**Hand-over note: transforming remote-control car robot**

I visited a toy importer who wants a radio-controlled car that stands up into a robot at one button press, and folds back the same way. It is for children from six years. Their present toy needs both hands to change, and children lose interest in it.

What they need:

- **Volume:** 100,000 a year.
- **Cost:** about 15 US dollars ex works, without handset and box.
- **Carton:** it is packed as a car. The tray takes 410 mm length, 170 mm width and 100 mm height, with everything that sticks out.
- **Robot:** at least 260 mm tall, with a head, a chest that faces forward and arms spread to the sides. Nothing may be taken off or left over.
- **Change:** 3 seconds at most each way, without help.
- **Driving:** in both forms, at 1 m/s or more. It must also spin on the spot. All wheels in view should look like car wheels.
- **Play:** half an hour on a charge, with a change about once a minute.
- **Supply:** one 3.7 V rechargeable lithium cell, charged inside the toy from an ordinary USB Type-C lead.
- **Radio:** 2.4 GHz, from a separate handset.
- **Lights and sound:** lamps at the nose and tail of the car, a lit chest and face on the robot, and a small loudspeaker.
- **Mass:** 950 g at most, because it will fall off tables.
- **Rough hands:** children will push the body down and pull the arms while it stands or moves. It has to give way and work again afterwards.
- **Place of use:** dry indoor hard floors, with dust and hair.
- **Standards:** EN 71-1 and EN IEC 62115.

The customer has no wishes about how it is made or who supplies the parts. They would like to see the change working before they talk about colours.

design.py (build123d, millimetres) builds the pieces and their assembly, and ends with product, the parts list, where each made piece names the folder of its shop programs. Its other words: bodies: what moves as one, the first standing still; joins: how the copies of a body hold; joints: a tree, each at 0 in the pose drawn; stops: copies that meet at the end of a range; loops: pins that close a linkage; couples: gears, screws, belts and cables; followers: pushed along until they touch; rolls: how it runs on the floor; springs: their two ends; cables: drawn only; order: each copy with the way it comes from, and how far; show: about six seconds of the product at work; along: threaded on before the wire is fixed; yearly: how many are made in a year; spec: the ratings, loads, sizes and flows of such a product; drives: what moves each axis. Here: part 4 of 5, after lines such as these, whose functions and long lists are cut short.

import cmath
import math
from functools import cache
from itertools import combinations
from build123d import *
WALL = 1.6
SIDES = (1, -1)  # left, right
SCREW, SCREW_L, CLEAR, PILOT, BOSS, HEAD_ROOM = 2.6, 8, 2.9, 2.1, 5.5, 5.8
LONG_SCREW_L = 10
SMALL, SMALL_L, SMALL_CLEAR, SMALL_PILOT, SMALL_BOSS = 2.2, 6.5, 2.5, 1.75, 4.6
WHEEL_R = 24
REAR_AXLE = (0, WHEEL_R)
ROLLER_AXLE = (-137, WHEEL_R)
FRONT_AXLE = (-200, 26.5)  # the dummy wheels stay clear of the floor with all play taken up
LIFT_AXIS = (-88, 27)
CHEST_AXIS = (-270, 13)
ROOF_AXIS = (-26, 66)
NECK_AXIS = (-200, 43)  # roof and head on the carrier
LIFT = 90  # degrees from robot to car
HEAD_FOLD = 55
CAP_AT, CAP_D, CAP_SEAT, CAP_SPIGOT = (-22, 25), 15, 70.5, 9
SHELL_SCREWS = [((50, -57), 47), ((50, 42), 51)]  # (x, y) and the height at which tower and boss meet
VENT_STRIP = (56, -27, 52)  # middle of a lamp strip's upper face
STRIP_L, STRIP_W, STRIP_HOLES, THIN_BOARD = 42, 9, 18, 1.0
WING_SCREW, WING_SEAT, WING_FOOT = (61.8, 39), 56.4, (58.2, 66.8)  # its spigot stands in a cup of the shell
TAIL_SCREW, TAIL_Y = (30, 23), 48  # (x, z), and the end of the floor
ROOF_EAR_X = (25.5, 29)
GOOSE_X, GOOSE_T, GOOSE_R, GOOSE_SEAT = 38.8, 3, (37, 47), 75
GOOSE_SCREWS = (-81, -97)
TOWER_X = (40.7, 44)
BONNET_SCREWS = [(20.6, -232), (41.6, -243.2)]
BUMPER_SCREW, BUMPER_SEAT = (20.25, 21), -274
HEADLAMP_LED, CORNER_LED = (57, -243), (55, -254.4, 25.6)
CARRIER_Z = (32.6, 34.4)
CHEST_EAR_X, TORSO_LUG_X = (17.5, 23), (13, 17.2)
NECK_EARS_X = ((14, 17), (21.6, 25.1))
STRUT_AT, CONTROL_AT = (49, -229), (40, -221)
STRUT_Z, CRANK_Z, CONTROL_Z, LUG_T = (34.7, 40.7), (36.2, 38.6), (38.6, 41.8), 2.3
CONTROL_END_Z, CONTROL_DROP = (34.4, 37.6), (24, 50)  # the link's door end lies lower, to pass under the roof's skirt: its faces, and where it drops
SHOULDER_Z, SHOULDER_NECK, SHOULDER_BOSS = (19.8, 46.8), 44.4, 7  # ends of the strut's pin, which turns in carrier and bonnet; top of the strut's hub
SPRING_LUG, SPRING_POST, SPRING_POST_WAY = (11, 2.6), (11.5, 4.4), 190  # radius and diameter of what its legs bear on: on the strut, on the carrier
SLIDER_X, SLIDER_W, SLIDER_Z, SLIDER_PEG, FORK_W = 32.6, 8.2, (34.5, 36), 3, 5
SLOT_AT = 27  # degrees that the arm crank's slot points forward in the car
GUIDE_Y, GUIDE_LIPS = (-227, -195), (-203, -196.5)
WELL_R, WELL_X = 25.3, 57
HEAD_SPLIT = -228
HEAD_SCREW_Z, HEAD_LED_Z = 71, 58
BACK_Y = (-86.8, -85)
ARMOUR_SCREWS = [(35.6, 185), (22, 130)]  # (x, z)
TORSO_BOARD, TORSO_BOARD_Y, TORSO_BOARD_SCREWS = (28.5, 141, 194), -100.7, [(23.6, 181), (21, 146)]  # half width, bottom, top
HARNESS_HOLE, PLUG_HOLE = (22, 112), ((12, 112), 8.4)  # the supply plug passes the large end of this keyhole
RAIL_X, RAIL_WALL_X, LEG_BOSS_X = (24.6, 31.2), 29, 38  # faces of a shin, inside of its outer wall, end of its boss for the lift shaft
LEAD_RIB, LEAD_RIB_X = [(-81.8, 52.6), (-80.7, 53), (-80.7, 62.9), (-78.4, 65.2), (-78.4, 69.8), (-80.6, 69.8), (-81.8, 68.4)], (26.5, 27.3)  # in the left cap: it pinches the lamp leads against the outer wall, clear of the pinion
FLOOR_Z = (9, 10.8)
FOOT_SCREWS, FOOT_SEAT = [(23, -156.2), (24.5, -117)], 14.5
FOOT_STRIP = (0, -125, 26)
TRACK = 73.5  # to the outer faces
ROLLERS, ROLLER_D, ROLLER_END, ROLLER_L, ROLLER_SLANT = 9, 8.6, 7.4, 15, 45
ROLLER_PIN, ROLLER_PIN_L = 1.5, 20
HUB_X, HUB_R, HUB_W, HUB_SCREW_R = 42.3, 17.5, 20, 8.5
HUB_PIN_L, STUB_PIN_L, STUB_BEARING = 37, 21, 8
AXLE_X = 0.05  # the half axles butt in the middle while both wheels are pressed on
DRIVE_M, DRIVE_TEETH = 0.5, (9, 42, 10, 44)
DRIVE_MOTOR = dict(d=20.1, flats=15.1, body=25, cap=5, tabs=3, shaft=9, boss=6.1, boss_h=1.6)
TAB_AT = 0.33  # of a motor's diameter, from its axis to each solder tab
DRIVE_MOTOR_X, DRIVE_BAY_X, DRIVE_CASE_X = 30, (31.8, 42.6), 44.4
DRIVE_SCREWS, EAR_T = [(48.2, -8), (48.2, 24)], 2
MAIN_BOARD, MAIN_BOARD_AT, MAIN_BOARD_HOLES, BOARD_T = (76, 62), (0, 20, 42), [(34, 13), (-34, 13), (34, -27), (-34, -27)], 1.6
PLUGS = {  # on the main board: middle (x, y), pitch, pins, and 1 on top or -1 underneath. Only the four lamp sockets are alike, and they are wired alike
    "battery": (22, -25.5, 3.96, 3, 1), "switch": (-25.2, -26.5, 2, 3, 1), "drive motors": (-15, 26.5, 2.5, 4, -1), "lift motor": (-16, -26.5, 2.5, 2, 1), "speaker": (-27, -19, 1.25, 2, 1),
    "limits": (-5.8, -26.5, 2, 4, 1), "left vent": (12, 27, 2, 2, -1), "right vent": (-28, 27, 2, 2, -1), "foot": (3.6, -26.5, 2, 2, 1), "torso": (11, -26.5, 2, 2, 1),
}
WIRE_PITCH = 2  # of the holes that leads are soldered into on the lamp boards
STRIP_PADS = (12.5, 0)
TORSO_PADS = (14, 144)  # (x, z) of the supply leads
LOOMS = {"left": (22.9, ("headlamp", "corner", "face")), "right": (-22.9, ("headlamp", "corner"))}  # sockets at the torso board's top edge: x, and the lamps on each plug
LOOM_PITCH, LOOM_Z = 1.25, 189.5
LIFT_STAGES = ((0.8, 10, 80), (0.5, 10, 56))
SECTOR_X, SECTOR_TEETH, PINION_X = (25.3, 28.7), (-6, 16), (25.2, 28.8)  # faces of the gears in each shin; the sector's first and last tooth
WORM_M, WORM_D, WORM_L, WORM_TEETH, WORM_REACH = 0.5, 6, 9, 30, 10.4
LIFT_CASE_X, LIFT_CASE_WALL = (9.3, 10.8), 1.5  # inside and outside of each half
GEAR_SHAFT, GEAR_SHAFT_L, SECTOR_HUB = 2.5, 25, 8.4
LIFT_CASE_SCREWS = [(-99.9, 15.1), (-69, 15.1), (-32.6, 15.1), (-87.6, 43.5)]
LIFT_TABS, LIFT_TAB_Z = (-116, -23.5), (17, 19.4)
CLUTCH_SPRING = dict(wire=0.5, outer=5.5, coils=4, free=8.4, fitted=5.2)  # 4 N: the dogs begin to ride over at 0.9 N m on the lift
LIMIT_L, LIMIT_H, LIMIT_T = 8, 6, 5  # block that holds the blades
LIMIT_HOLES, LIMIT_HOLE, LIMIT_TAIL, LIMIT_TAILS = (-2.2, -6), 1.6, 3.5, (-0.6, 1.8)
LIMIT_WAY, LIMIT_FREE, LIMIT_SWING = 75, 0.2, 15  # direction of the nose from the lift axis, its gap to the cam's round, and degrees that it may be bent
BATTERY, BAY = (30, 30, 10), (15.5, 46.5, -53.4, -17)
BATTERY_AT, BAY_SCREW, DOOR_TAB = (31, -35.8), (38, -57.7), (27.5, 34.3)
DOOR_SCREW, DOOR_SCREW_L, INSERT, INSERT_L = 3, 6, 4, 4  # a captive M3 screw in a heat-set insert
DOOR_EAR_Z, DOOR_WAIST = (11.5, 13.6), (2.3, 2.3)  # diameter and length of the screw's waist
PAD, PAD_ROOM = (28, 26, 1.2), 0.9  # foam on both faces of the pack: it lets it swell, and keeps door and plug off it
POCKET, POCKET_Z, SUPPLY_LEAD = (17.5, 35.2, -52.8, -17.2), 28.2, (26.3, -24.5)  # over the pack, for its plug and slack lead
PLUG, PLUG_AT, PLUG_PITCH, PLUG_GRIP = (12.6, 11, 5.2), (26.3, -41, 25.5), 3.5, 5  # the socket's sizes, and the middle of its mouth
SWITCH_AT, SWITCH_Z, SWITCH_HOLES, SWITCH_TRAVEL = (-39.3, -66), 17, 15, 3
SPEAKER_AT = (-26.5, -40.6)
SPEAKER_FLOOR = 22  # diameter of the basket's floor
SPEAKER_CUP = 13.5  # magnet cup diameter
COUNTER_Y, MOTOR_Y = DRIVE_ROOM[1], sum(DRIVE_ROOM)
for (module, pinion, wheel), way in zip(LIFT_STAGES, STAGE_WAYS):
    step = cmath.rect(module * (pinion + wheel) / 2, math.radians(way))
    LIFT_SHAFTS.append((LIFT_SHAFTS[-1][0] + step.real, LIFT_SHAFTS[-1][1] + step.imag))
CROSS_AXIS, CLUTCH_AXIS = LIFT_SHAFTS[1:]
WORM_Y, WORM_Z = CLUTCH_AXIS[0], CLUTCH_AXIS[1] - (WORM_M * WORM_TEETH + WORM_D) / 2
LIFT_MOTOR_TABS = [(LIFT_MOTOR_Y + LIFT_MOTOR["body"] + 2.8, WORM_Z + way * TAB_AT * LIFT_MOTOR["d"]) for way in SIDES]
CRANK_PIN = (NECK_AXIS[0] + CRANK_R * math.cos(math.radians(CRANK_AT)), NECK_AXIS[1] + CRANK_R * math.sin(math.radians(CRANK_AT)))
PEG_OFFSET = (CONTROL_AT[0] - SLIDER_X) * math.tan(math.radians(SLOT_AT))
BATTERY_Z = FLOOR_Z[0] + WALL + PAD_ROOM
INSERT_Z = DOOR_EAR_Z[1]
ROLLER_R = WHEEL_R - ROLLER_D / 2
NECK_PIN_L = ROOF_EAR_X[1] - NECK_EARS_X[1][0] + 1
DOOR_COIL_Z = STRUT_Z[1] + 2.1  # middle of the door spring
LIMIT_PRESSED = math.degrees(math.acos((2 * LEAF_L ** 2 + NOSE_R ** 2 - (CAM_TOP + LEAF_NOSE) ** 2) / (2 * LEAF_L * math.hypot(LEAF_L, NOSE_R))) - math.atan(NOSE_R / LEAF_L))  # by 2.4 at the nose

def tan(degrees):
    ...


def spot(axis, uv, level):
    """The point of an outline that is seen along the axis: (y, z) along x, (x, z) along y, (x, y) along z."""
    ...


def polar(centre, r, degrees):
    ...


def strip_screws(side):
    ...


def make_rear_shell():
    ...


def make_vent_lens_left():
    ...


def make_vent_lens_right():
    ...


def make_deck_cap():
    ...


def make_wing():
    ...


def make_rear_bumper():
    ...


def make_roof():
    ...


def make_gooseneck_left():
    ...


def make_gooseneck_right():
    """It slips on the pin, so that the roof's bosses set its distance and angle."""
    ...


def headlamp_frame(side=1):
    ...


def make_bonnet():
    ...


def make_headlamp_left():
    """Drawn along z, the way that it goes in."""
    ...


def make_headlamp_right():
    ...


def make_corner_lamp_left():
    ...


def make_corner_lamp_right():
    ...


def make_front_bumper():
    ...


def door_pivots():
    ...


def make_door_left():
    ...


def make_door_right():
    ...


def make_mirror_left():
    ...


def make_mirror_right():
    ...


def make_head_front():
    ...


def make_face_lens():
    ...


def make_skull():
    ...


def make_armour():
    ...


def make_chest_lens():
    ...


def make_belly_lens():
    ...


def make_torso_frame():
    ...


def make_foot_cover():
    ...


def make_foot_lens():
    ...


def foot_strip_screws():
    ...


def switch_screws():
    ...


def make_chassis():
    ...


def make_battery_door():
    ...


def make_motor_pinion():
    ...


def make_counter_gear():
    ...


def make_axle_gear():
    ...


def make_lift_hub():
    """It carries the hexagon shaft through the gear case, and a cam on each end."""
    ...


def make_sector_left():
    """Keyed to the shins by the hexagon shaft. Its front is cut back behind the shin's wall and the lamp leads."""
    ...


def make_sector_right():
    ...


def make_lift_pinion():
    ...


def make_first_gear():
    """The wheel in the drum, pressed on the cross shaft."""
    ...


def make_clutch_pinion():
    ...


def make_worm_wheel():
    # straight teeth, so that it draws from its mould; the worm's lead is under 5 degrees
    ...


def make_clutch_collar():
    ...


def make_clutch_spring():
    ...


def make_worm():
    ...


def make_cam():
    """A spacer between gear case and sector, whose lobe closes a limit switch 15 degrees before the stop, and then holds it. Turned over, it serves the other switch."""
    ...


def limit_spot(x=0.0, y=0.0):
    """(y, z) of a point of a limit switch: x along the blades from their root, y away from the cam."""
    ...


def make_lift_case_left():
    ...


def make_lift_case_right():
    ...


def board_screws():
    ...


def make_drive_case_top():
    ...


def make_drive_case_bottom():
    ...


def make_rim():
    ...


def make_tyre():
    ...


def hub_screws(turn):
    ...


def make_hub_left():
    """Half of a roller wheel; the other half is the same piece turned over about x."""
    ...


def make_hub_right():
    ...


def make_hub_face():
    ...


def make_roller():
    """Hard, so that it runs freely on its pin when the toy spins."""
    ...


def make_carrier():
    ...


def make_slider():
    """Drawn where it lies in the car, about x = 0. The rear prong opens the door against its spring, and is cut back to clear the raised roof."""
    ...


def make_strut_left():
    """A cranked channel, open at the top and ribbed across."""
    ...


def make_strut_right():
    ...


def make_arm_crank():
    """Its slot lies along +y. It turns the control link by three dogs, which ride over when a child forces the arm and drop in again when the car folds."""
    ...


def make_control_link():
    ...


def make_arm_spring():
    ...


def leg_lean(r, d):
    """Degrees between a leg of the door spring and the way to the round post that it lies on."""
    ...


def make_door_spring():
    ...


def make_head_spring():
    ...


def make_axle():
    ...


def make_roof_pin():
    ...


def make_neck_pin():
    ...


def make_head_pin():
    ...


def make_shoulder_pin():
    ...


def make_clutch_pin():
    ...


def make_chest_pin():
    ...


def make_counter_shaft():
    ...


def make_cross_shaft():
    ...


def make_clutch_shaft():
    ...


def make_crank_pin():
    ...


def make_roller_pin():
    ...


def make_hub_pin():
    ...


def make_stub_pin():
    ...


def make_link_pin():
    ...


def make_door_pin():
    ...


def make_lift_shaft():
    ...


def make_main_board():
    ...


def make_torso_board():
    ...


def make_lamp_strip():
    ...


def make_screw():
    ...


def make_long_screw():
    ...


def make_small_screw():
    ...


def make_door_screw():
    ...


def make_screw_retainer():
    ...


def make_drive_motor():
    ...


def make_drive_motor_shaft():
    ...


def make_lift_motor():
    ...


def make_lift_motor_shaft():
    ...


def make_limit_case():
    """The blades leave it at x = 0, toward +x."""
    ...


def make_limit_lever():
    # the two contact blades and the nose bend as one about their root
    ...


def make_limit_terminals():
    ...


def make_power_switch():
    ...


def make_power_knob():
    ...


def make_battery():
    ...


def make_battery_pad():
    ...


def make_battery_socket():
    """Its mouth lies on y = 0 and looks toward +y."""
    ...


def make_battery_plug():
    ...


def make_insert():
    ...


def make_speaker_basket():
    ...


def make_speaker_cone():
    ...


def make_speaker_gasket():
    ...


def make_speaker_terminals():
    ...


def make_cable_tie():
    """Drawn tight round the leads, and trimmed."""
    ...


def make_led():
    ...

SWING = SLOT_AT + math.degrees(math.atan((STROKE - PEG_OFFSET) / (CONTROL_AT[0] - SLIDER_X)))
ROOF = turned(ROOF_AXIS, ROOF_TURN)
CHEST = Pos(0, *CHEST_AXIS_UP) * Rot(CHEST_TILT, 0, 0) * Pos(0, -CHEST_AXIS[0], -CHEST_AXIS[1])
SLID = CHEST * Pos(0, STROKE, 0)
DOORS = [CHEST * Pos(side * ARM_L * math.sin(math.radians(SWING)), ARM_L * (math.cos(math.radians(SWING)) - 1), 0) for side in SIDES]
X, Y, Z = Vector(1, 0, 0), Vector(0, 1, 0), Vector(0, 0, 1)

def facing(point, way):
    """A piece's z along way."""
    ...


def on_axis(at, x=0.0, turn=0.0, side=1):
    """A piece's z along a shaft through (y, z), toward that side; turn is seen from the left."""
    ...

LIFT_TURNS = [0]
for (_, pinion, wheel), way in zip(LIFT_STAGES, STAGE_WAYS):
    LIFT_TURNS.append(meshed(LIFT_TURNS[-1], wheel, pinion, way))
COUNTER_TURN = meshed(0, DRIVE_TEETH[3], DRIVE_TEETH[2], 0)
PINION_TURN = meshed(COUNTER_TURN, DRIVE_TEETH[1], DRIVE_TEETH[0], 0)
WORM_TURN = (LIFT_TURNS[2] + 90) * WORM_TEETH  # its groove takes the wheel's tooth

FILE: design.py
WORM_SHAFT = Location(Plane((0, WORM_Y, WORM_Z), x_dir=Z, z_dir=-Y))
HUBS = [on_axis(ROLLER_AXLE, HUB_X, 270, side) for side in SIDES]
ROLLER_PLACES = [hub * Rot(0, 0, 360 * k / ROLLERS) * Pos(ROLLER_R, 0, 0) * Rot(-side * ROLLER_SLANT, 0, 0) for hub, side in zip(HUBS, SIDES) for k in range(ROLLERS)]
LIMIT_SWITCHES = [on_axis(limit_spot(), -x, LIMIT_WAY + 90, -1) for x in (LIFT_CASE_X[1] + LIMIT_T, -LIFT_CASE_X[1])]
SHOULDERS, ARM_PIVOTS = ([CHEST * Pos(side * x, y, 0) * Rot(0, 0, -side * SWING) for side in SIDES] for x, y in (STRUT_AT, CONTROL_AT))
DOOR_SPRINGS = [shoulder * Pos(0, 0, DOOR_COIL_Z) * Rot(0, 90 - 90 * side, 0) * Rot(0, 0, 180 - leg_lean(*SPRING_LUG)) for shoulder, side in zip(SHOULDERS, SIDES)]
SUPPLY_PLUG = Pos(*PLUG_AT) * Rot(0, 0, 180)
PAIRS = lambda places: [(side * u, v) for u, v in places for side in SIDES]
SCREWS = {  # where the head bears, and the way it faces
    "shell": [facing((side * x, y, z - 2), -Z) for (x, y), z in SHELL_SCREWS for side in SIDES],
    "foot": [facing((*at, FOOT_SEAT - 2), -Z) for at in PAIRS(FOOT_SCREWS)],
    "tail": [facing(spot("y", at, TAIL_Y + 2), Y) for at in PAIRS([TAIL_SCREW])],
    "wing": [facing((*at, WING_SEAT), -Z) for at in PAIRS([WING_SCREW])],
    "lift case": [facing((-2, *at), -X) for at in LIFT_CASE_SCREWS],
    "lift tabs": [facing((0, y, LIFT_TAB_Z[1]), Z) for y in LIFT_TABS],
    "armour": [facing(spot("y", at, BACK_Y[1]), Y) for at in PAIRS(ARMOUR_SCREWS)],
    "roof": [ROOF * facing((side * GOOSE_X, y, GOOSE_SEAT - 2.6), -Z) for y in GOOSE_SCREWS for side in SIDES],
    "bonnet": [CHEST * facing((*at, CARRIER_Z[0]), -Z) for at in PAIRS(BONNET_SCREWS)],
    "bumper": [CHEST * facing(spot("y", at, BUMPER_SEAT - 2), -Y) for at in PAIRS([BUMPER_SCREW])],
    "head": [CHEST * facing((0, HEAD_SPLIT + 2, HEAD_SCREW_Z), Y)],
}
SMALL_SCREWS = {
    "main board": [facing((*at, MAIN_BOARD_AT[2] + BOARD_T), Z) for at in board_screws()],
    "switch": [facing((*at, SWITCH_Z + 0.5), Z) for at in switch_screws()],
    "foot strip": [facing((*at, FOOT_STRIP[2]), Z) for at in foot_strip_screws()],
    "vent strips": [facing((*at, VENT_STRIP[2] - THIN_BOARD), -Z) for side in SIDES for at in strip_screws(side)],
    "torso board": [facing(spot("y", at, TORSO_BOARD_Y + THIN_BOARD), Y) for at in PAIRS(TORSO_BOARD_SCREWS)],
    "left hub": [HUBS[0] * Pos(*at, WALL) for at in hub_screws(-30)],
    "right hub": [HUBS[1] * Pos(*at, WALL) for at in hub_screws(30)],
}

if __name__ == "__main__":
    strip, rim, tyre, axle, slider, control = make_lamp_strip(), make_rim(), make_tyre(), make_axle(), make_slider(), make_control_link()
    hub_left, hub_face, roller, roller_pin, hub_pin, stub_pin, link_pin = make_hub_left(), make_hub_face(), make_roller(), make_roller_pin(), make_hub_pin(), make_stub_pin(), make_link_pin()
    motor, rotor, pinion, counter, counter_shaft, axle_gear = make_drive_motor(), make_drive_motor_shaft(), make_motor_pinion(), make_counter_gear(), make_counter_shaft(), make_axle_gear()
    lift_pinion, cam, limit, lever, led, hub_right, tie = make_lift_pinion(), make_cam(), make_limit_case(), make_limit_lever(), make_led(), make_hub_right(), make_cable_tie()
    door_pin, screw, long_screw, small_screw, pad, neck_pin, crank_pin = make_door_pin(), make_screw(), make_long_screw(), make_small_screw(), make_battery_pad(), make_neck_pin(), make_crank_pin()
    shoulder_pin, door_spring, arm_crank, arm_spring, clutch_pin = make_shoulder_pin(), make_door_spring(), make_arm_crank(), make_arm_spring(), make_clutch_pin()
    wheels = [on_axis(REAR_AXLE, TRACK, 20, side) for side in SIDES] + [door * on_axis(FRONT_AXLE, TRACK, 20, side) for door, side in zip(DOORS, SIDES)]
    clutch, speaker = on_axis(CLUTCH_AXIS, 0, LIFT_TURNS[2]), Pos(*SPEAKER_AT, FLOOR_Z[1] + 1) * Rot(180, 0, 0)
    assembly = Compound(children=[
        Location() * make_chassis(),  # Chassis-1
        Location() * make_rear_shell(),  # Rear shell-1
        Location() * make_rear_bumper(),  # Rear bumper-1
        Location() * make_wing(),  # Wing-1
        Pos(*CAP_AT, CAP_SEAT) * make_deck_cap(),  # Deck cap-1
        Location() * make_vent_lens_left(),  # Vent lens left-1
        Location() * make_vent_lens_right(),  # Vent lens right-1
        Location() * make_foot_cover(),  # Foot cover-1
        Location() * make_foot_lens(),  # Foot lens-1
        Location() * make_battery_door(),  # Battery door-1
        facing((*BAY_SCREW, INSERT_Z), -Z) * make_insert(),  # Insert-1
        facing((*BAY_SCREW, DOOR_EAR_Z[0]), -Z) * make_door_screw(),  # Door screw-1
        Pos(*BAY_SCREW, DOOR_EAR_Z[1]) * make_screw_retainer(),  # Screw retainer-1
        *[Pos(*BATTERY_AT, z) * pad for z in (BATTERY_Z + BATTERY[2], BATTERY_Z - PAD[2])],  # Battery pad
        Pos(*BATTERY_AT, BATTERY_Z) * make_battery(),  # Battery-1
        SUPPLY_PLUG * make_battery_plug(),  # Battery plug-1
        SUPPLY_PLUG * make_battery_socket(),  # Battery socket-1
        speaker * make_speaker_basket(),  # Speaker basket-1
        speaker * make_speaker_cone(),  # Speaker cone-1
        speaker * make_speaker_gasket(),  # Speaker gasket-1
        speaker * make_speaker_terminals(),  # Speaker terminals-1
        Pos(*SWITCH_AT, SWITCH_Z) * make_power_switch(),  # Power switch-1
        Pos(SWITCH_AT[0] + SWITCH_TRAVEL / 2, SWITCH_AT[1], SWITCH_Z) * make_power_knob(),  # Power knob-1
        Pos(*MAIN_BOARD_AT) * make_main_board(),  # Main board-1
        *[Pos(side * VENT_STRIP[0], VENT_STRIP[1], VENT_STRIP[2] - THIN_BOARD) * Rot(0, 0, 90) * strip for side in SIDES],  # Lamp strip
        Pos(*FOOT_STRIP) * Pos(0, 0, -THIN_BOARD) * Rot(0, 0, 180) * strip,  # Lamp strip-3
        Location() * make_drive_case_bottom(),  # Drive case bottom-1
        Location() * make_drive_case_top(),  # Drive case top-1
        *[on_axis((MOTOR_Y, WHEEL_R), DRIVE_MOTOR_X, 0, side) * motor for side in SIDES],  # Drive motor
        *[on_axis((MOTOR_Y, WHEEL_R), DRIVE_MOTOR_X, 0, side) * rotor for side in SIDES],  # Drive motor shaft
        *[on_axis((MOTOR_Y, WHEEL_R), 0, PINION_TURN, side) * pinion for side in SIDES],  # Motor pinion
        *[on_axis((COUNTER_Y, WHEEL_R), 0, COUNTER_TURN, side) * counter for side in SIDES],  # Counter gear
        *[on_axis((COUNTER_Y, WHEEL_R), DRIVE_MOTOR_X - 0.8, 0, side) * counter_shaft for side in SIDES],  # Counter shaft
        *[on_axis(REAR_AXLE, 0, 0, side) * axle_gear for side in SIDES],  # Axle gear
        *[on_axis(REAR_AXLE, AXLE_X, 0, side) * axle for side in SIDES],  # Axle
        *[place * rim for place in wheels],  # Rim
        *[place * tyre for place in wheels],  # Tyre
        *[HUBS[0] * Rot(over, 0, 0) * hub_left for over in (0, 180)],  # Hub left
        *[HUBS[1] * Rot(over, 0, 0) * hub_right for over in (0, 180)],  # Hub right
        *[hub * Pos(0, 0, HUB_W / 2) * Rot(0, 0, turn) * hub_face for hub, turn in zip(HUBS, (0, -60))],  # Hub face
        *[hub * Pos(0, 0, HUB_W / 2 + 0.9) * hub_pin for hub in HUBS],  # Hub pin
        *[place * roller for place in ROLLER_PLACES],  # Roller
        *[place * Pos(0, 0, -ROLLER_PIN_L / 2) * roller_pin for place in ROLLER_PLACES],  # Roller pin
        Location() * make_lift_case_left(),  # Lift case left-1
        Location() * make_lift_case_right(),  # Lift case right-1
        WORM_SHAFT * Pos(0, 0, -WORM_REACH) * make_lift_motor(),  # Lift motor-1
        WORM_SHAFT * Pos(0, 0, -WORM_REACH) * make_lift_motor_shaft(),  # Lift motor shaft-1
        WORM_SHAFT * Rot(0, 0, WORM_TURN) * make_worm(),  # Worm-1
        clutch * make_worm_wheel(),  # Worm wheel-1
        clutch * make_clutch_pinion(),  # Clutch pinion-1
        clutch * Pos(0, 0, -1.8 - CLUTCH_SPRING["fitted"]) * make_clutch_spring(),  # Clutch spring-1
        clutch * Pos(0, 0, -1.8 - CLUTCH_SPRING["fitted"]) * make_clutch_collar(),  # Clutch collar-1
        on_axis(CLUTCH_AXIS, -GEAR_SHAFT_L / 2) * make_clutch_shaft(),  # Clutch shaft-1
        on_axis(CROSS_AXIS, 0, LIFT_TURNS[1]) * make_first_gear(),  # First gear-1
        on_axis(CROSS_AXIS, -PINION_X[1]) * make_cross_shaft(),  # Cross shaft-1
        *[on_axis(CROSS_AXIS, x, LIFT_TURNS[1]) * lift_pinion for x in (PINION_X[0], -PINION_X[1])],  # Lift pinion
        on_axis(LIFT_AXIS) * make_sector_left(),  # Sector left-1
        on_axis(LIFT_AXIS) * make_sector_right(),  # Sector right-1
        on_axis(LIFT_AXIS) * make_lift_hub(),  # Lift hub-1
        on_axis(LIFT_AXIS) * make_lift_shaft(),  # Lift shaft-1
        *[on_axis(LIFT_AXIS, LIFT_CASE_X[1] + 0.3, turn, side) * cam for side, turn in zip(SIDES, (LIMIT_WAY, LIMIT_WAY - LIFT))],  # Cam
        *[place * limit for place in LIMIT_SWITCHES],  # Limit switch
        *[place * make_limit_terminals() for place in LIMIT_SWITCHES],  # Limit terminals
        *[place * Rot(0, 0, pressed) * lever for place, pressed in zip(LIMIT_SWITCHES, (LIMIT_PRESSED, 0))],  # Limit lever
        Location() * make_torso_frame(),  # Torso frame-1
        Location() * make_armour(),  # Armour-1
        Location() * make_chest_lens(),  # Chest lens-1
        Location() * make_belly_lens(),  # Belly lens-1
        Pos(0, TORSO_BOARD_Y + THIN_BOARD, sum(TORSO_BOARD[1:]) / 2) * Rot(90, 0, 0) * make_torso_board(),  # Torso board-1
        Pos(spot("y", HARNESS_HOLE, BACK_Y[0])) * Rot(90, 0, 0) * tie,  # Cable tie-1
        Pos(*SUPPLY_LEAD, POCKET_Z + WALL) * Rot(0, 0, 180) * tie,  # Cable tie-2
        ROOF * make_roof(),  # Roof-1
        ROOF * make_gooseneck_left(),  # Gooseneck left-1

        ROOF * make_gooseneck_right(),  # Gooseneck right-1
        on_axis(ROOF_AXIS, -TOWER_X[1]) * make_roof_pin(),  # Roof pin-1
        *[ROOF * on_axis(NECK_AXIS, ROOF_EAR_X[1] - NECK_PIN_L, 0, side) * neck_pin for side in SIDES],  # Neck pin
        *[ROOF * on_axis(CRANK_PIN, ROOF_EAR_X[0], 0, side) * crank_pin for side in SIDES],  # Crank pin
        CHEST * make_carrier(),  # Carrier-1
        CHEST * on_axis(CHEST_AXIS, -CHEST_EAR_X[1]) * make_chest_pin(),  # Chest pin-1
        CHEST * make_bonnet(),  # Bonnet-1
        CHEST * make_front_bumper(),  # Front bumper-1
        CHEST * Location(headlamp_frame(1)) * make_headlamp_left(),  # Headlamp left-1
        CHEST * Location(headlamp_frame(-1)) * make_headlamp_right(),  # Headlamp right-1
        CHEST * make_corner_lamp_left(),  # Corner lamp left-1
        CHEST * make_corner_lamp_right(),  # Corner lamp right-1
        *[CHEST * Pos(*at, CARRIER_Z[0] - 1) * led for at in PAIRS([HEADLAMP_LED])],  # White LED
        *[CHEST * facing((side * CORNER_LED[0], CORNER_LED[1] + 1, CORNER_LED[2]), -Y) * led for side in SIDES],  # Blue LED
        CHEST * facing((0, HEAD_SPLIT + 3, HEAD_LED_Z), -Y) * led,  # Red LED-1
        CHEST * make_head_front(),  # Head front-1
        CHEST * make_face_lens(),  # Face lens-1
        CHEST * make_skull(),  # Skull-1
        CHEST * on_axis(NECK_AXIS) * make_head_spring(),  # Head spring-1
        CHEST * on_axis(NECK_AXIS, -NECK_EARS_X[0][1]) * make_head_pin(),  # Head pin-1
        *[SLID * Pos(side * SLIDER_X, 0, 0) * slider for side in SIDES],  # Slider
        SHOULDERS[0] * make_strut_left(),  # Strut left-1
        SHOULDERS[1] * make_strut_right(),  # Strut right-1
        *[shoulder * Pos(0, 0, SHOULDER_Z[0]) * shoulder_pin for shoulder in SHOULDERS],  # Shoulder pin
        *[place * door_spring for place in DOOR_SPRINGS],  # Door spring
        *[pivot * Rot(0, 0, side * (90 + SLOT_AT)) * arm_crank for pivot, side in zip(ARM_PIVOTS, SIDES)],  # Arm crank
        *[pivot * control for pivot in ARM_PIVOTS],  # Control link
        *[pivot * Pos(0, 0, CONTROL_Z[1]) * arm_spring for pivot in ARM_PIVOTS],  # Arm spring
        *[pivot * Pos(0, 0, CRANK_Z[0]) * clutch_pin for pivot in ARM_PIVOTS],  # Clutch pin
        DOORS[0] * make_door_left(),  # Door left-1
        DOORS[1] * make_door_right(),  # Door right-1
        DOORS[0] * make_mirror_left(),  # Mirror left-1
        DOORS[1] * make_mirror_right(),  # Mirror right-1
        *[door * on_axis(FRONT_AXLE, TRACK - 3.7 - STUB_PIN_L, 0, side) * Rot(180, 0, 0) * stub_pin for door, side in zip(DOORS, SIDES)],  # Stub pin
        *[door * Pos(*at, STRUT_Z[1] + LUG_T + 0.25) * link_pin for door, at in zip(DOORS, PAIRS(door_pivots()[:1]))],  # Link pin
        *[door * Pos(*at, CONTROL_END_Z[1] + LUG_T + 0.05) * door_pin for door, at in zip(DOORS, PAIRS(door_pivots()[1:]))],  # Door pin
        *[place * screw for places in SCREWS.values() for place in places],  # Screw
        *[place * small_screw for places in SMALL_SCREWS.values() for place in places],  # Small screw
        *[Pos(*at, WHEEL_R + EAR_T) * long_screw for at in PAIRS(DRIVE_SCREWS)],  # Long screw
    ])


# ---------------------------------------------------------------- product
GOLD, BLACK, SILVER = "#c4924a paint", "black plastic", "#dcdde0 paint"
MADE = {
    ("ABS", BLACK): ["Chassis", "Rear bumper", "Wing", "Deck cap", "Foot cover", "Battery door", "Drive case bottom", "Drive case top", "Torso frame", "Armour",
                     "Roof", "Gooseneck left", "Gooseneck right", "Carrier", "Front bumper", "Head front", "Skull", "Door left", "Door right"],
    ("ABS", GOLD): ["Rear shell", "Bonnet"],
    ("ABS", SILVER): ["Rim", "Hub face"],
    ("ABS", "chrome"): ["Hub left", "Hub right"],
    ("PC", "clear"): ["Vent lens left", "Vent lens right", "Foot lens", "Chest lens", "Belly lens", "Headlamp left", "Headlamp right"],
    ("PC", "#1e9bff plastic"): ["Corner lamp left", "Corner lamp right"],
    ("PC", "#c01818 plastic"): ["Face lens"],
    ("PVC", BLACK): ["Mirror left", "Mirror right"],
    ("TPE", "black rubber"): ["Tyre"],
    ("acetal (POM)", "#3c3c3e plastic"): ["Roller"],
    ("acetal (POM)", BLACK): ["Lift case left", "Lift case right", "Lift pinion"],
    ("PA6-GF30", BLACK): ["Sector left", "Sector right", "Lift hub", "Slider", "Strut left", "Strut right", "Control link"],
    ("acetal (POM)", "white plastic"): ["Motor pinion", "Axle gear", "Worm", "Clutch pinion", "Clutch collar", "Cam", "Arm crank"],
    ("PA6", "#e6dfc8 plastic"): ["Counter gear", "Worm wheel", "First gear"],
    ("cold-heading steel C10C", "zinc steel"): ["Axle", "Counter shaft", "Cross shaft", "Clutch shaft", "Roller pin", "Roof pin", "Neck pin", "Crank pin", "Chest pin", "Hub pin", "Stub pin", "Link pin", "Door pin",
                                                "Head pin", "Shoulder pin", "Clutch pin"],
    ("steel C45", "zinc steel"): ["Lift shaft"],
    ("spring steel", "steel"): ["Clutch spring", "Head spring", "Door spring", "Arm spring"],
    ("FR4", "green"): ["Main board"],
    ("FR4", "black"): ["Torso board", "Lamp strip"],
}
unit = lambda name, material, finish, grams: {"bought": name, "material": material, "finish": finish, "grams": grams}
MOTOR_130, MOTOR_280 = "small brushed DC motor 130, 3.7 V, 13000 rpm, knurled shaft", "small brushed DC motor 280, 3.7 V, 11000 rpm, knurled shaft"
LIMIT, SLIDE_SWITCH = "miniature leaf switch with lever blade, normally open, 0.5 A 30 V DC", "panel slide switch SPDT, 19.6 x 5.8, 3 mm travel, 0.5 A 30 V DC"
SPEAKER, CONNECTOR = "small loudspeaker 28 x 5, 8 ohm, 0.5 W", "keyed three-pin inline connector, 3.5 mm pitch, 15 A"
PIECES = {name: {"folder": name.lower().replace(" ", "_"), "material": material, "finish": finish, **({"inside": BLACK} if finish == GOLD else {})}
          for (material, finish), names in MADE.items() for name in names} | {
    "Drive motor": unit(MOTOR_130, "steel", "zinc steel", 16.6),
    "Drive motor shaft": unit(MOTOR_130, "steel", "steel", 0.27),
    "Lift motor": unit(MOTOR_280, "steel", "zinc steel", 41.5),
    "Lift motor shaft": unit(MOTOR_280, "steel", "steel", 0.3),
    "Limit switch": unit(LIMIT, "pbt", BLACK, 0.35),
    "Limit terminals": unit(LIMIT, "brass", "silver-plated", 0.04),
    "Limit lever": unit(LIMIT, "phosphor bronze", "bronze", 0.15),
    "Power switch": unit(SLIDE_SWITCH, "steel", "zinc steel", 1.2),
    "Power knob": unit(SLIDE_SWITCH, "pbt", BLACK, 0.1),
    "Battery": unit("lithium polymer pack 103030, 3.7 V, 850 mAh, 10 C, with protection board, thermistor, three-core lead and plug", "cell in aluminium foil", "aluminium", 18),
    "Battery plug": unit(CONNECTOR, "PA66", "yellow plastic", 0.9),
    "Battery socket": unit(CONNECTOR, "PA66", "yellow plastic", 1.1),
    "Battery pad": unit("self-adhesive foam pad 28 x 26 x 1.2", "EVA foam", "black rubber", 0.1),
    "Insert": {"bought": f"INSERT M{DOOR_SCREW}x{INSERT_L}"},
    "Door screw": unit("captive pan-head screw M3 x 6, waisted, cross recess", "steel", "zinc steel", 0.6)
    | {"threads": [{"male": True, "d": DOOR_SCREW, "pitch": 0.5, "from": [0, 0, -DOOR_WAIST[1]], "to": [0, 0, -DOOR_SCREW_L]}]},
    "Screw retainer": unit("nylon retaining washer for captive M3 screws, 5.5 x 2.4 x 0.6", "PA66", "white plastic", 0.01) | {"flexible": True},
    "Speaker basket": unit(SPEAKER, "zinc steel", "zinc steel", 5.2),
    "Speaker cone": unit(SPEAKER, "paper or polyester film", "black", 0.16) | {"flexible": True},
    "Speaker gasket": unit(SPEAKER, "grey board", "grey", 0.08),
    "Speaker terminals": unit(SPEAKER, "epoxy board with solder pads", "green", 0.03),
    "Cable tie": unit("nylon cable tie 60 x 2.5, as strain relief", "PA66", BLACK, 0.1),
    "White LED": {"bought": "LED 3", "finish": "clear"},
    "Blue LED": {"bought": "LED 3", "finish": "#1e9bff plastic"},
    "Red LED": {"bought": "LED 3", "finish": "red plastic"},
    "Screw": {"bought": f"TAPPING {SCREW}x{SCREW_L}"},
    "Long screw": {"bought": f"TAPPING {SCREW}x{LONG_SCREW_L}"},
    "Small screw": {"bought": f"TAPPING {SMALL}x{SMALL_L}"},
}


def named(piece, *numbers):
    return [f"{piece}-{n}" for n in numbers or (1,)]


def one(*pieces):
    return [f"{piece}-1" for piece in pieces]


def screws(*groups):
    """The copies of these groups of screws."""
    listed = [(group, f"{piece}-{n}") for piece, table in (("Screw", SCREWS), ("Small screw", SMALL_SCREWS)) for n, group in enumerate((g for g in table for _ in table[g]), 1)]
    return [copy for group, copy in listed if group in groups]


def point(place, *at):
    return [round(v, 4) for v in (place * Pos(*at)).position]


def way(place, *along):
    return [round(v, 6) for v in (place * Pos(*along)).position - place.position]


def joint(name, on, place, at, axis, kind="hinge", **more):
    return {"name": name, "type": kind, "on": on, "moves": name, "at": point(place, *at), "axis": way(place, *axis), **more}


def mesh(follows, drive, ratio, *between):
    return {"follows": follows, "drive": drive, "ratio": ratio, "between": list(between)}


STILL, ACROSS, ALONG, UP = Location(), (1, 0, 0), (0, 1, 0), (0, 0, 1)
BODIES = {
    "base": ["Chassis-1"],
    "torso": [*one("Torso frame", "Armour", "Chest lens", "Belly lens", "Torso board", "Cable tie", "Lift shaft", "Lift hub", "Sector left", "Sector right"), *named("Cam", 1, 2), *screws("armour", "torso board")],
    "cross shaft": [*one("Cross shaft", "First gear"), *named("Lift pinion", 1, 2)],
    "clutch": one("Worm wheel", "Clutch pinion", "Clutch spring", "Clutch collar", "Clutch shaft"),  # the worm wheel turns on the shaft when the dogs ride over
    "worm": one("Worm", "Lift motor shaft"),
    "roof": [*one("Roof", "Gooseneck left", "Gooseneck right", "Roof pin"), *named("Neck pin", 1, 2), *named("Crank pin", 1, 2), *screws("roof")],
    "chest": [*one("Carrier", "Chest pin", "Bonnet", "Front bumper", "Headlamp left", "Headlamp right", "Corner lamp left", "Corner lamp right", "Head spring", "Head pin"),
              *named("White LED", 1, 2), *named("Blue LED", 1, 2), *named("Door spring", 1, 2), *named("Clutch pin", 1, 2), *screws("bonnet", "bumper")],
    "head": [*one("Head front", "Face lens", "Skull", "Red LED"), *screws("head")],
    "power knob": one("Power knob"),
}
JOINTS = [
    joint("lift", "base", STILL, (0, *LIFT_AXIS), ACROSS, range=[0, LIFT], holds_by=one("Worm", "Worm wheel")) | {"moves": "torso"},
    *[joint(name, "base", STILL, (0, *at), ACROSS) for name, at in (("cross shaft", CROSS_AXIS), ("clutch", CLUTCH_AXIS))],
    joint("worm", "base", WORM_SHAFT, (0, 0, 0), UP),
    joint("roof", "base", STILL, (0, *ROOF_AXIS), ACROSS),
    joint("chest", "torso", CHEST, (0, *CHEST_AXIS), ACROSS),
    joint("head", "chest", CHEST, (0, *NECK_AXIS), ACROSS, range=[0, HEAD_FOLD]),  # as far as the roof's tongue folds it
    joint("power knob", "base", STILL, (*SWITCH_AT, SWITCH_Z), ACROSS, "slide", range=[-SWITCH_TRAVEL, 0], holds_by=one("Power knob", "Power switch")),
]
LOOPS = [{"between": ["roof", "chest"], "at": point(CHEST, 0, *NECK_AXIS), "axis": ACROSS}]
COUPLES = [mesh(name, drive, -wheel / pinion, *one(*between)) for (_, pinion, wheel), name, drive, between in zip(
    LIFT_STAGES, ("cross shaft", "clutch"), ("lift", "cross shaft"), (("Lift pinion", "Sector left"), ("Clutch pinion", "First gear")))]  # the right pinion and sector run with the left
COUPLES.append(mesh("worm", "clutch", WORM_TEETH, *one("Worm", "Worm wheel")))
FOLLOWERS = [{"joint": "head", "between": one("Skull", "Roof"), "toward": -1}]
DRIVES = [{"joint": "lift", "by": one("Lift motor", "Lift motor shaft"), "rated": 0.7, "peak": 0.9, "speed": 42}]  # the clutch begins to slip at the peak
WHEELS = []
JOINS = [
    *[[a, b, "press"] for a, b in (one("Lift shaft", "Torso frame"), one("Worm", "Lift motor shaft"), one("Clutch pinion", "Clutch shaft"), one("Clutch collar", "Clutch shaft"),
                                   one("First gear", "Cross shaft"), one("Head pin", "Carrier"), one("Chest pin", "Carrier"))],
    [*one("Roof pin", "Gooseneck left"), "press"],
    [*one("Insert", "Chassis"), "press"],  # melted in with a hot tip
    *[[*one(a, b), "glue"] for a, b in (("Deck cap", "Rear shell"), ("Foot lens", "Foot cover"), ("Chest lens", "Armour"), ("Belly lens", "Armour"), ("Face lens", "Head front"), ("Red LED", "Skull"), ("Speaker gasket", "Chassis"))],
    *[[pad, "Battery-1", "glue"] for pad in named("Battery pad", 1, 2)],
]
for n, side, hand in zip((1, 2), SIDES, ("left", "right")):
    rollers = range((n - 1) * ROLLERS + 1, n * ROLLERS + 1)
    copy, sided = lambda piece, skip=0: f"{piece}-{n + skip}", lambda piece: f"{piece} {hand}-1"
    strut_at, control_at = ((side * x, y, CONTROL_Z[0]) for x, y in (STRUT_AT, CONTROL_AT))
    strut_end, control_end = ((side * x, y, CONTROL_END_Z[1]) for x, y in door_pivots())
    BODIES |= {
        f"{hand} wheel": [copy(piece) for piece in ("Axle", "Axle gear", "Rim", "Tyre")],
        f"{hand} counter gear": [copy("Counter gear"), copy("Counter shaft")],
        f"{hand} rotor": [copy("Drive motor shaft"), copy("Motor pinion")],
        f"{hand} roller wheel": [*named(f"Hub {hand}", 1, 2), copy("Hub face"), *named("Roller pin", *rollers), *screws(f"{hand} hub")],
        f"{hand} slider": [copy("Slider")],
        f"{hand} strut": [sided("Strut"), copy("Shoulder pin")],
        f"{hand} control link": [copy("Control link"), copy("Arm crank"), copy("Arm spring")],  # the link turns on the crank when the dogs ride over
        f"{hand} door": [sided("Door"), sided("Mirror"), copy("Link pin"), copy("Door pin")],
        f"{hand} dummy wheel": [copy(piece, skip) for piece, skip in (("Rim", 2), ("Tyre", 2), ("Stub pin", 0))],
        f"{hand} lever": [copy("Limit lever")],
    } | {f"roller {k}": named("Roller", k) for k in rollers}
    pressed = LIMIT_PRESSED * (side > 0)
    JOINTS += [
        joint(f"{hand} wheel", "base", STILL, (side * DRIVE_CASE_X, *REAR_AXLE), ACROSS),
        joint(f"{hand} counter gear", "base", STILL, (side * DRIVE_BAY_X[0], COUNTER_Y, WHEEL_R), ACROSS),
        joint(f"{hand} rotor", "base", STILL, (side * DRIVE_MOTOR_X, MOTOR_Y, WHEEL_R), ACROSS),
        joint(f"{hand} roller wheel", "base", STILL, (side * HUB_X, *ROLLER_AXLE), ACROSS),
        *[joint(f"roller {k}", f"{hand} roller wheel", ROLLER_PLACES[k - 1], (0, 0, 0), UP) for k in rollers],
        joint(f"{hand} slider", "chest", SLID, (side * SLIDER_X, GUIDE_LIPS[0], CARRIER_Z[1]), ALONG, "slide"),
        joint(f"{hand} strut", "chest", CHEST, strut_at, UP),
        joint(f"{hand} control link", "chest", CHEST, control_at, UP),
        joint(f"{hand} door", f"{hand} strut", DOORS[n - 1], strut_end, UP),
        joint(f"{hand} dummy wheel", f"{hand} door", DOORS[n - 1], (side * WELL_X, *FRONT_AXLE), ACROSS),
        joint(f"{hand} lever", "base", LIMIT_SWITCHES[n - 1], (0, 0, LIMIT_T / 2), UP, range=[-pressed, LIMIT_SWING - pressed]),
    ]
    LOOPS += [
        {"between": [f"{hand} slider", "roof"], "type": "slot", "at": point(ROOF, side * SLIDER_X, *CRANK_PIN), "axis": ACROSS, "along": way(CHEST, *UP)},
        {"between": [f"{hand} control link", f"{hand} slider"], "type": "slot", "at": point(SLID, side * SLIDER_X, CONTROL_AT[1] - PEG_OFFSET, sum(CRANK_Z) / 2), "axis": way(CHEST, *UP),
         "along": way(CHEST, *polar((0, 0), 1, side * (SLOT_AT - SWING)), 0)},
        {"between": [f"{hand} door", f"{hand} control link"], "at": point(DOORS[n - 1], *control_end), "axis": way(CHEST, *UP)},
    ]
    COUPLES += [mesh(f"{hand} counter gear", f"{hand} wheel", -DRIVE_TEETH[3] / DRIVE_TEETH[2], copy("Counter gear"), copy("Axle gear")),
                mesh(f"{hand} rotor", f"{hand} counter gear", -DRIVE_TEETH[1] / DRIVE_TEETH[0], copy("Motor pinion"), copy("Counter gear"))]
    FOLLOWERS.append({"joint": f"{hand} lever", "between": [copy("Limit lever"), copy("Cam")], "toward": -1})
    DRIVES.append({"joint": f"{hand} wheel", "by": [copy("Drive motor"), copy("Drive motor shaft")], "rated": 0.011, "peak": 0.058, "speed": 3180})
    WHEELS += [[f"{hand} wheel", copy("Tyre")], [f"{hand} roller wheel", *named("Roller", *rollers)]]
    JOINS += [[a, b, "press"] for a, b in (
        (copy("Motor pinion"), copy("Drive motor shaft")), (copy("Counter gear"), copy("Counter shaft")), (copy("Axle gear"), copy("Axle")), (copy("Rim"), copy("Axle")), (copy("Stub pin"), copy("Rim", 2)),
        (copy("Lift pinion"), "Cross shaft-1"), (copy("Hub pin"), "Chassis-1"), (copy("Link pin"), sided("Door")), (copy("Door pin"), sided("Door")), (copy("Neck pin"), "Roof-1"), (copy("Crank pin"), "Roof-1"),
        (copy("Shoulder pin"), sided("Strut")), (copy("Clutch pin"), "Carrier-1"), (copy("Limit switch"), sided("Lift case")))]
    JOINS += [[copy("Tyre", skip), copy("Rim", skip), "press"] for skip in (0, 2)]  # stretched on
    JOINS += [[a, b, "glue"] for a, b in ((sided("Vent lens"), "Rear shell-1"), (sided("Headlamp"), "Bonnet-1"), (sided("Corner lamp"), sided("Headlamp")), (sided("Mirror"), sided("Door")),
                                          (copy("Hub face"), sided("Hub")), (copy("White LED"), "Carrier-1"), (copy("Blue LED"), sided("Corner lamp")))]

# ---------------------------------------------------------------- leads
THIN_WIRE, MOTOR_WIRE, SUPPLY_WIRE = 0.9, 1.2, 1.3  # 28, 24 and 22 AWG


def lead(d, colour, corners):
    """A wire that runs straight between its corners (body, point) and is bent round each."""
    spots = [Vector(at) for _, at in corners]
    runs = [b - a for a, b in zip(spots, spots[1:])]
    through = [(corners[0][0], spots[0], runs[0])]
    for k, (before, after) in enumerate(zip(runs, runs[1:]), 1):
        room = [run.length * (0.9 if end else 0.49) for run, end in ((before, k == 1), (after, k == len(runs) - 1))]
        reach = min(max(4.5 * d * tan(before.get_angle(after) / 2), 1), *room)
        through += [(corners[k][0], spots[k] + run.normalized() * (sign * reach), run) for run, sign in ((before, -1), (after, 1))]
    through.append((corners[-1][0], spots[-1], runs[-1]))
    return {"d": d, "finish": f"{colour} plastic", "through": [[body, [round(v, 3) for v in at], [round(v, 3) for v in run.normalized()]] for body, at, run in through]}


def pair(d, route):
    """Red and black side by side; route(1) and route(-1) give their corners."""
    return [lead(d, colour, route(wire)) for wire, colour in zip(SIDES, ("red", "black"))]


def on(body, *points):
    return [(body, point(CHEST, *at) if body in ("chest", "head") else at) for at in points]


def socket(name, place, high=11):
    # Into a socket of the main board, so many half pitches from its middle; the keyed plug on the leads is left out
    x, y, pitch, _, face = PLUGS[name]
    return on("base", *[(x + place * pitch / 2, MAIN_BOARD_AT[1] + y, MAIN_BOARD_AT[2] + BOARD_T * (face > 0) + face * up) for up in (high, 0)])


def riser(name, place, z, x=None, high=11):
    """From height z up between the two gear cases, and over into a socket."""
    x = (PLUGS[name][0] if x is None else x) + 0.7 * place
    return on("base", (x, -18, z), (x, -18, MAIN_BOARD_AT[2] + BOARD_T + high)) + socket(name, place, high)


def loom(hand, lamp, wire):
    """From a plug on the torso board up through the armour's notch."""
    x, lamps = LOOMS[hand]
    x += math.copysign(LOOM_PITCH, x) * (len(lamps) - 1 - 2 * lamps.index(lamp) + wire / 2)
    return on("torso", *[(x, TORSO_BOARD_Y + THIN_BOARD + up, z) for up, z in ((0, LOOM_Z), (1.8, LOOM_Z + 1), (1.8, 201))])


LEG = 1.25  # of a lamp, from its axis
LIMIT_X = LIFT_CASE_X[1] + LIMIT_T / 2
LEAD_SLOT_X = (LEAD_RIB_X[1] + RAIL_WALL_X) / 2
PACK_CORES = ((2, SUPPLY_WIRE, "red"), (0, THIN_WIRE, "yellow"), (-2, SUPPLY_WIRE, "black"))  # plus, thermistor, minus
CABLES = [
    # from the pack to its plug, and from the socket through the cable tie to the board
    *[lead(d, colour, on("base", *[(PLUG_AT[0] + n * PLUG_PITCH / 2, y, z) for y, z in (
        (BATTERY_AT[1] - BATTERY[1] / 2, 14.6), (BAY[2] + 1.4, 14.6), (BAY[2] + 1.4, PLUG_AT[2]), (PLUG_AT[1] - PLUG_GRIP, PLUG_AT[2]))])) for n, d, colour in PACK_CORES],
    *[lead(d, colour, on("base", (PLUG_AT[0] + n * PLUG_PITCH / 2, PLUG_AT[1] + PLUG[1], PLUG_AT[2]), (PLUG_AT[0] + n * PLUG_PITCH / 2, PLUG_AT[1] + PLUG[1] + 2, PLUG_AT[2]),
                         *[(SUPPLY_LEAD[0] + 0.34 * n, SUPPLY_LEAD[1] + 0.9 - 0.6 * abs(n), z) for z in (PLUG_AT[2] - 1, 38)]) + riser("battery", n, 47, high=21)) for n, d, colour in PACK_CORES],
    *pair(THIN_WIRE, lambda w: on("base", *[(SWITCH_AT[0] + 1.5 + 1.5 * w, SWITCH_AT[1], SWITCH_Z + up) for up in (8.5, 15)], (-33 + 0.7 * w, -45, 24)) + riser("switch", 1 + w, 23)),
    *pair(THIN_WIRE, lambda w: on("base", *[(SPEAKER_AT[0] + 0.1 * SPEAKER_CUP * w, SPEAKER_AT[1] + (SPEAKER_FLOOR + SPEAKER_CUP) / 4, z) for z in (FLOOR_Z[1] + 4.9, 20)]) + riser("speaker", w, 26, -30, 14)),
    *pair(MOTOR_WIRE, lambda w: on("base", *[(-1, y, LIFT_MOTOR_TABS[w < 0][1]) for y in (LIFT_MOTOR_TABS[0][0], -23)]) + riser("lift motor", w, LIFT_MOTOR_TABS[w < 0][1] + 2)),
    *pair(THIN_WIRE, lambda w: on("base", *[(-w * WIRE_PITCH / 2 - STRIP_PADS[0], FOOT_STRIP[1], z) for z in (FOOT_STRIP[2] - THIN_BOARD, 15.5)], (-12.6 - 0.55 * w, -60, 15.5), (-12.6 - 0.55 * w, -48, 21.5), (-12.6 - 0.55 * w, -24, 23))
          + riser("foot", w, 32)),
    # to the torso: round the lift shaft, up inside the left shin ahead of its gears, where a rib pinches them, and in behind the armour
    *pair(THIN_WIRE, lambda w: riser("torso", w, 34)[::-1] + on("base", (12.4 + 0.55 * w, -24, 22), (12.4 + 0.55 * w, -36, 17.5), (12.4 + 0.55 * w, -74, 17), (18 + 0.55 * w, -84, 17), (18 + 0.55 * w, -96, 18), (18 + 0.55 * w, -96, 33.5))
          + on("torso", (25 + 0.5 * w, -89, 34.8), *[(LEAD_SLOT_X + w * THIN_WIRE / 2, y, z) for y, z in ((-77.8, 35), (-77.6, 49), (-77.6, 51.2), (-81.1, 53.4), (-81.1, 65), (-75, 69), (-75, 80))], (27.3 + 0.55 * w, -69.5, 90), (HARNESS_HOLE[0] + 0.55 * w, -69.5, 99),
               *[(HARNESS_HOLE[0] + 0.55 * w, y, HARNESS_HOLE[1]) for y in (-69.5, -93)], (15 + 0.55 * w, -93, 124),
               *[(TORSO_PADS[0] + w * WIRE_PITCH / 2, y, TORSO_PADS[1]) for y in (-93, TORSO_BOARD_Y + THIN_BOARD)])),
    # to the face: under the carrier and up past the head's pin
    *pair(THIN_WIRE, lambda w: loom("left", "face", w) + on("chest", (27 + 0.5 * w, -263.5, 19), (24.5 + 0.5 * w, -262.5, 31.3), (16 + 0.55 * w, -246, 31.3),
          (16 + 0.55 * w, -200.8 + 0.55 * w, 31.3), (6 - 0.55 * w, -200.8 + 0.55 * w, 31.3), (6 - 0.55 * w, -205, 45)) + on("head", *[(-LEG * w, y, HEAD_LED_Z) for y in (-209, HEAD_SPLIT + 7)])),
]
for side, hand in zip(SIDES, ("left", "right")):  # the leads to the chest's lamps end in loops, which pay out as the chest folds
    CABLES += [
        *pair(MOTOR_WIRE, lambda w: on("base", *[(side * x, MOTOR_Y + w * TAB_AT * DRIVE_MOTOR["d"], z) for x, z in ((2.2, WHEEL_R + 1), (1.3, 39.6))], *[(3 * side + w, 44, z) for z in (39.6, 24)])
              + socket("drive motors", 2 * side + w, 18)),
        *pair(THIN_WIRE, lambda w: on("base", *[(side * LIMIT_X, *limit_spot(-LIMIT_L - LIMIT_TAIL - back, LIMIT_TAILS[w > 0])) for back in (0, 3)],
              (side * 13.4 + 0.55 * w, -48, 27), (side * 13.4 + 0.55 * w, -25, 27)) + riser("limits", 2 * side + w, 33)),
        # the vent lamps' leads hang out of the shell's tail, and are plugged in under the board before the rear bumper goes on
        *pair(THIN_WIRE, lambda w: on("base", *[(side * VENT_STRIP[0], VENT_STRIP[1] + STRIP_PADS[0] + w * WIRE_PITCH / 2, VENT_STRIP[2] + up) for up in (0, 5)], (side * (44 + 0.55 * w), -12, 57),
              (side * (42 + 0.55 * w), 30, 50), *[(side * (41 + 0.55 * w), 45, z) for z in (44, 28)]) + socket(f"{hand} vent", w, 14)),
        *pair(THIN_WIRE, lambda w: loom(hand, "headlamp", w) + on("chest", (side * (31 + 0.5 * w), -262.5, 15.5), (side * 37, -260.2, 18 + 0.55 * w), (side * 46.5, -253, 18 + 0.55 * w), (side * 46.5, -236, 18 + 0.55 * w),
              *[(side * HEADLAMP_LED[0] + LEG * w, y, z) for y, z in ((-236, 18 + 0.55 * w), (HEADLAMP_LED[1], 18 + 0.55 * w), (HEADLAMP_LED[1], CARRIER_Z[0] - 5))])),
        *pair(THIN_WIRE, lambda w: loom(hand, "corner", w) + on("chest", (side * (29 + 0.5 * w), -262.5, 18), (side * 37, -260.2, 21 + 0.55 * w), (side * 46, -253, 21 + 0.55 * w), (side * 46, -241 + w, 22),
              *[(side * (CORNER_LED[0] + LEG * w), y, z) for y, z in ((-243 + w, 22), (CORNER_LED[1] + 7.5, CORNER_LED[2]), (CORNER_LED[1] + 5, CORNER_LED[2]))])),
    ]


# ---------------------------------------------------------------- order of assembly
def put(copies, source=None, travel=20, **more):
    step = {"put": [copies] if isinstance(copies, str) else copies, **more}
    return step | {"from": [round(v, 6) for v in source], "travel": travel} if source else step


def group(name, first, *steps):
    return {"group": name, "steps": [put(first), *steps]}


def pressed_on(name, shaft, wheel, source, travel):
    return group(name, shaft, put(wheel, source, travel))


CHEST_UP, CHEST_BACK = Vector(way(CHEST, *UP)), Vector(way(CHEST, *ALONG))
HANDS = list(zip((1, 2), SIDES, ("left", "right")))
ORDER = [
    put("Chassis-1"), put("Insert-1", -Z),
    put(one("Speaker basket", "Speaker cone", "Speaker gasket", "Speaker terminals"), Z, 30),
    put(one("Power switch", "Power knob"), Z, 30), put(screws("switch"), Z),
    # drive
    *[step for n, side, hand in HANDS for step in (
        group(f"{hand} motor", [f"Drive motor-{n}", f"Drive motor shaft-{n}"], put(f"Motor pinion-{n}", X * side, 10)),
        pressed_on(f"{hand} counter", f"Counter shaft-{n}", f"Counter gear-{n}", X * side, 16), pressed_on(f"{hand} axle", f"Axle-{n}", f"Axle gear-{n}", -X * side, 36),
        group(f"{hand} train", f"@{hand} motor", put(f"@{hand} counter", X * side), put(f"@{hand} axle", X * side, 40)))],  # meshed in a jig
    group("drive", "Drive case bottom-1", put("@left train", Z, 26), put("@right train", Z, 26), put("Drive case top-1", Z, 26)),
    put("@drive", Z, 60), put(named("Long screw", 1, 2, 3, 4), Z),
    put("Main board-1", Z), put(screws("main board"), Z), put("Cable tie-2", in_place="tied"),
    # lift and torso
    group("clutch", "Clutch shaft-1", put("Clutch pinion-1", X, 14), put("Worm wheel-1", -X), put("Clutch spring-1", -X), put("Clutch collar-1", -X)),
    group("lift motor", one("Lift motor", "Lift motor shaft"), put("Worm-1", -Y, 12)),
    pressed_on("cross shaft", "Cross shaft-1", "First gear-1", X, 40),
    group("armour", "Armour-1", put(one("Chest lens", "Belly lens"), Y, 26), put("Torso board-1", Y), put(screws("torso board"), Y)),
    group("torso", "Torso frame-1", put("Cable tie-1", in_place="tied"), put("@armour", -Y), put(screws("armour"), Y)),
    group("lift", "Lift case left-1", *[put(piece, -X, 45) for piece in ("@cross shaft", "@clutch", "Lift hub-1", "@lift motor", "Lift case right-1")],
          put(screws("lift case"), -X), *[put(copies, X * side) for n, side, _ in HANDS for copies in (f"Cam-{n}", [f"Limit {part}-{n}" for part in ("switch", "terminals", "lever")])],
          *[put(copy, X * side) for n, side, hand in HANDS for copy in (f"Lift pinion-{n}", f"Sector {hand}-1")],  # the pinions are pressed on in line, in a jig
          put("@torso", -Y, 50), put("Lift shaft-1", X, 80)),
    put("@lift", path=[[0, 0, 9.5], [0, -19, 0], [0, 0, 70]]), put(screws("lift tabs"), Z),
    # foot
    put("Lamp strip-3", Z), put(screws("foot strip"), Z),
    group("foot", "Foot cover-1", put("Foot lens-1", -Z, 40)),
    put("@foot", path=[[0, 0, 20], [0, -100, 0]]), put(screws("foot"), -Z),
    *[pressed_on(f"roller {k}", f"Roller pin-{k}", f"Roller-{k}", way(place, *UP), 20) for k, place in enumerate(ROLLER_PLACES, 1)],
    *[step for n, side, hand in HANDS for step in (
        group(f"{hand} roller wheel", f"Hub {hand}-2", put([f"@roller {k + (n - 1) * ROLLERS}" for k in range(1, ROLLERS + 1)], X * side), put(f"Hub {hand}-1", X * side), put(screws(f"{hand} hub"), X * side)),
        put(f"@{hand} roller wheel", X * side), put(f"Hub pin-{n}", X * side, 40), put(f"Hub face-{n}", X * side))],
    # roof and rear body
    group("goosenecks", "Roof pin-1", *[put(f"Gooseneck {hand}-1", X * side, 30) for _, side, hand in HANDS]),
    group("roof", "Roof-1", put("@goosenecks", way(ROOF, 0, 0, -1), 30), put(screws("roof"), way(ROOF, 0, 0, -1))),
    put("@roof", Z, 60),
    group("rear shell", "Rear shell-1", put(one("Vent lens left", "Vent lens right"), -Z, 50), put(named("Lamp strip", 1, 2), -Z, 40), put(screws("vent strips"), -Z),
          put("Deck cap-1", Z), put("Wing-1", Z, 30), put(screws("wing"), -Z)),
    put("@rear shell", path=[[0, 10, 0], [0, 0, 4.7], [0, 160, 0]]), put(screws("shell"), -Z, 50),
    put("Rear bumper-1", Y, 40), put(screws("tail"), Y, 26),
    # chest and head
    *[pressed_on(f"{hand} strut", f"Strut {hand}-1", f"Shoulder pin-{n}", -CHEST_UP, 30) for n, _, hand in HANDS],
    group("head", "Head front-1", put("Face lens-1", CHEST_BACK), put("Skull-1", CHEST_BACK), put([*screws("head"), "Red LED-1"], CHEST_BACK)),
    group("bonnet", "Bonnet-1", *[put(f"Headlamp {hand}-1", way(CHEST * Location(headlamp_frame(side)), *UP)) for _, side, hand in HANDS],
          put(one("Corner lamp left", "Corner lamp right"), CHEST_BACK, 10), put(named("Blue LED", 1, 2), CHEST_BACK, 10)),
    group("chest", "Carrier-1", put(named("White LED", 1, 2), -CHEST_UP, 10), put(named("Slider", 1, 2), CHEST_BACK, 30),
          *[put(named(piece, 1, 2), CHEST_UP) for piece in ("Arm crank", "Control link", "Arm spring", "Clutch pin")], put(["@left strut", "@right strut"], CHEST_UP, 30), put(named("Door spring", 1, 2), CHEST_UP),
          put("Head spring-1", CHEST_UP, 30), put("@head", CHEST_UP, 40), put("Head pin-1", X, 50), put("@bonnet", CHEST_UP, 70), put(screws("bonnet"), -CHEST_UP)),
    put("@chest", -CHEST_BACK, 60), put("Chest pin-1", X, 80), *[put(f"{pin}-{n}", X * side, 50) for pin in ("Neck pin", "Crank pin") for n, side, _ in HANDS],
    put("Front bumper-1", -CHEST_BACK, 60), put(screws("bumper"), -CHEST_BACK),  # once the two lamp plugs are in the torso
    # arms, rear wheels, battery
    *[pressed_on(f"wheel {k}", f"Rim-{k}", f"Tyre-{k}", -X * side, 18) for k, side in enumerate(SIDES * 2, 1)],

    *[step for n, side, hand in HANDS for step in (
        group(f"{hand} door", f"Door {hand}-1", put(f"Mirror {hand}-1", X * side), put(f"@wheel {n + 2}", X * side), put(f"Stub pin-{n}", -X * side, 24)),
        put(f"@{hand} door", X * side, 40), put(f"Link pin-{n}", CHEST_UP, 12), put(f"Door pin-{n}", CHEST_UP, 12), put(f"@wheel {n}", X * side))],
    group("battery", "Battery-1", put("Battery pad-1", Z), put("Battery pad-2", -Z)),
    group("battery door", "Battery door-1", put("Screw retainer-1", Z)),
    put(one("Battery socket", "Battery plug"), -Z), put("@battery", -Z),
    put("@battery door", turn={"at": [BATTERY_AT[0], BAY[3], FLOOR_Z[0] + 0.6], "axis": ACROSS, "angle": 8}, path=[[0, -1.8, -0.25], [0, 0, -20]]), put("Door screw-1", -Z),
]


def sprung(copy, place, path, *bodies):
    return {"copy": copy, **{end: [body, point(place, *(path @ at))] for at, (end, body) in enumerate(zip(("from", "to"), bodies))}}
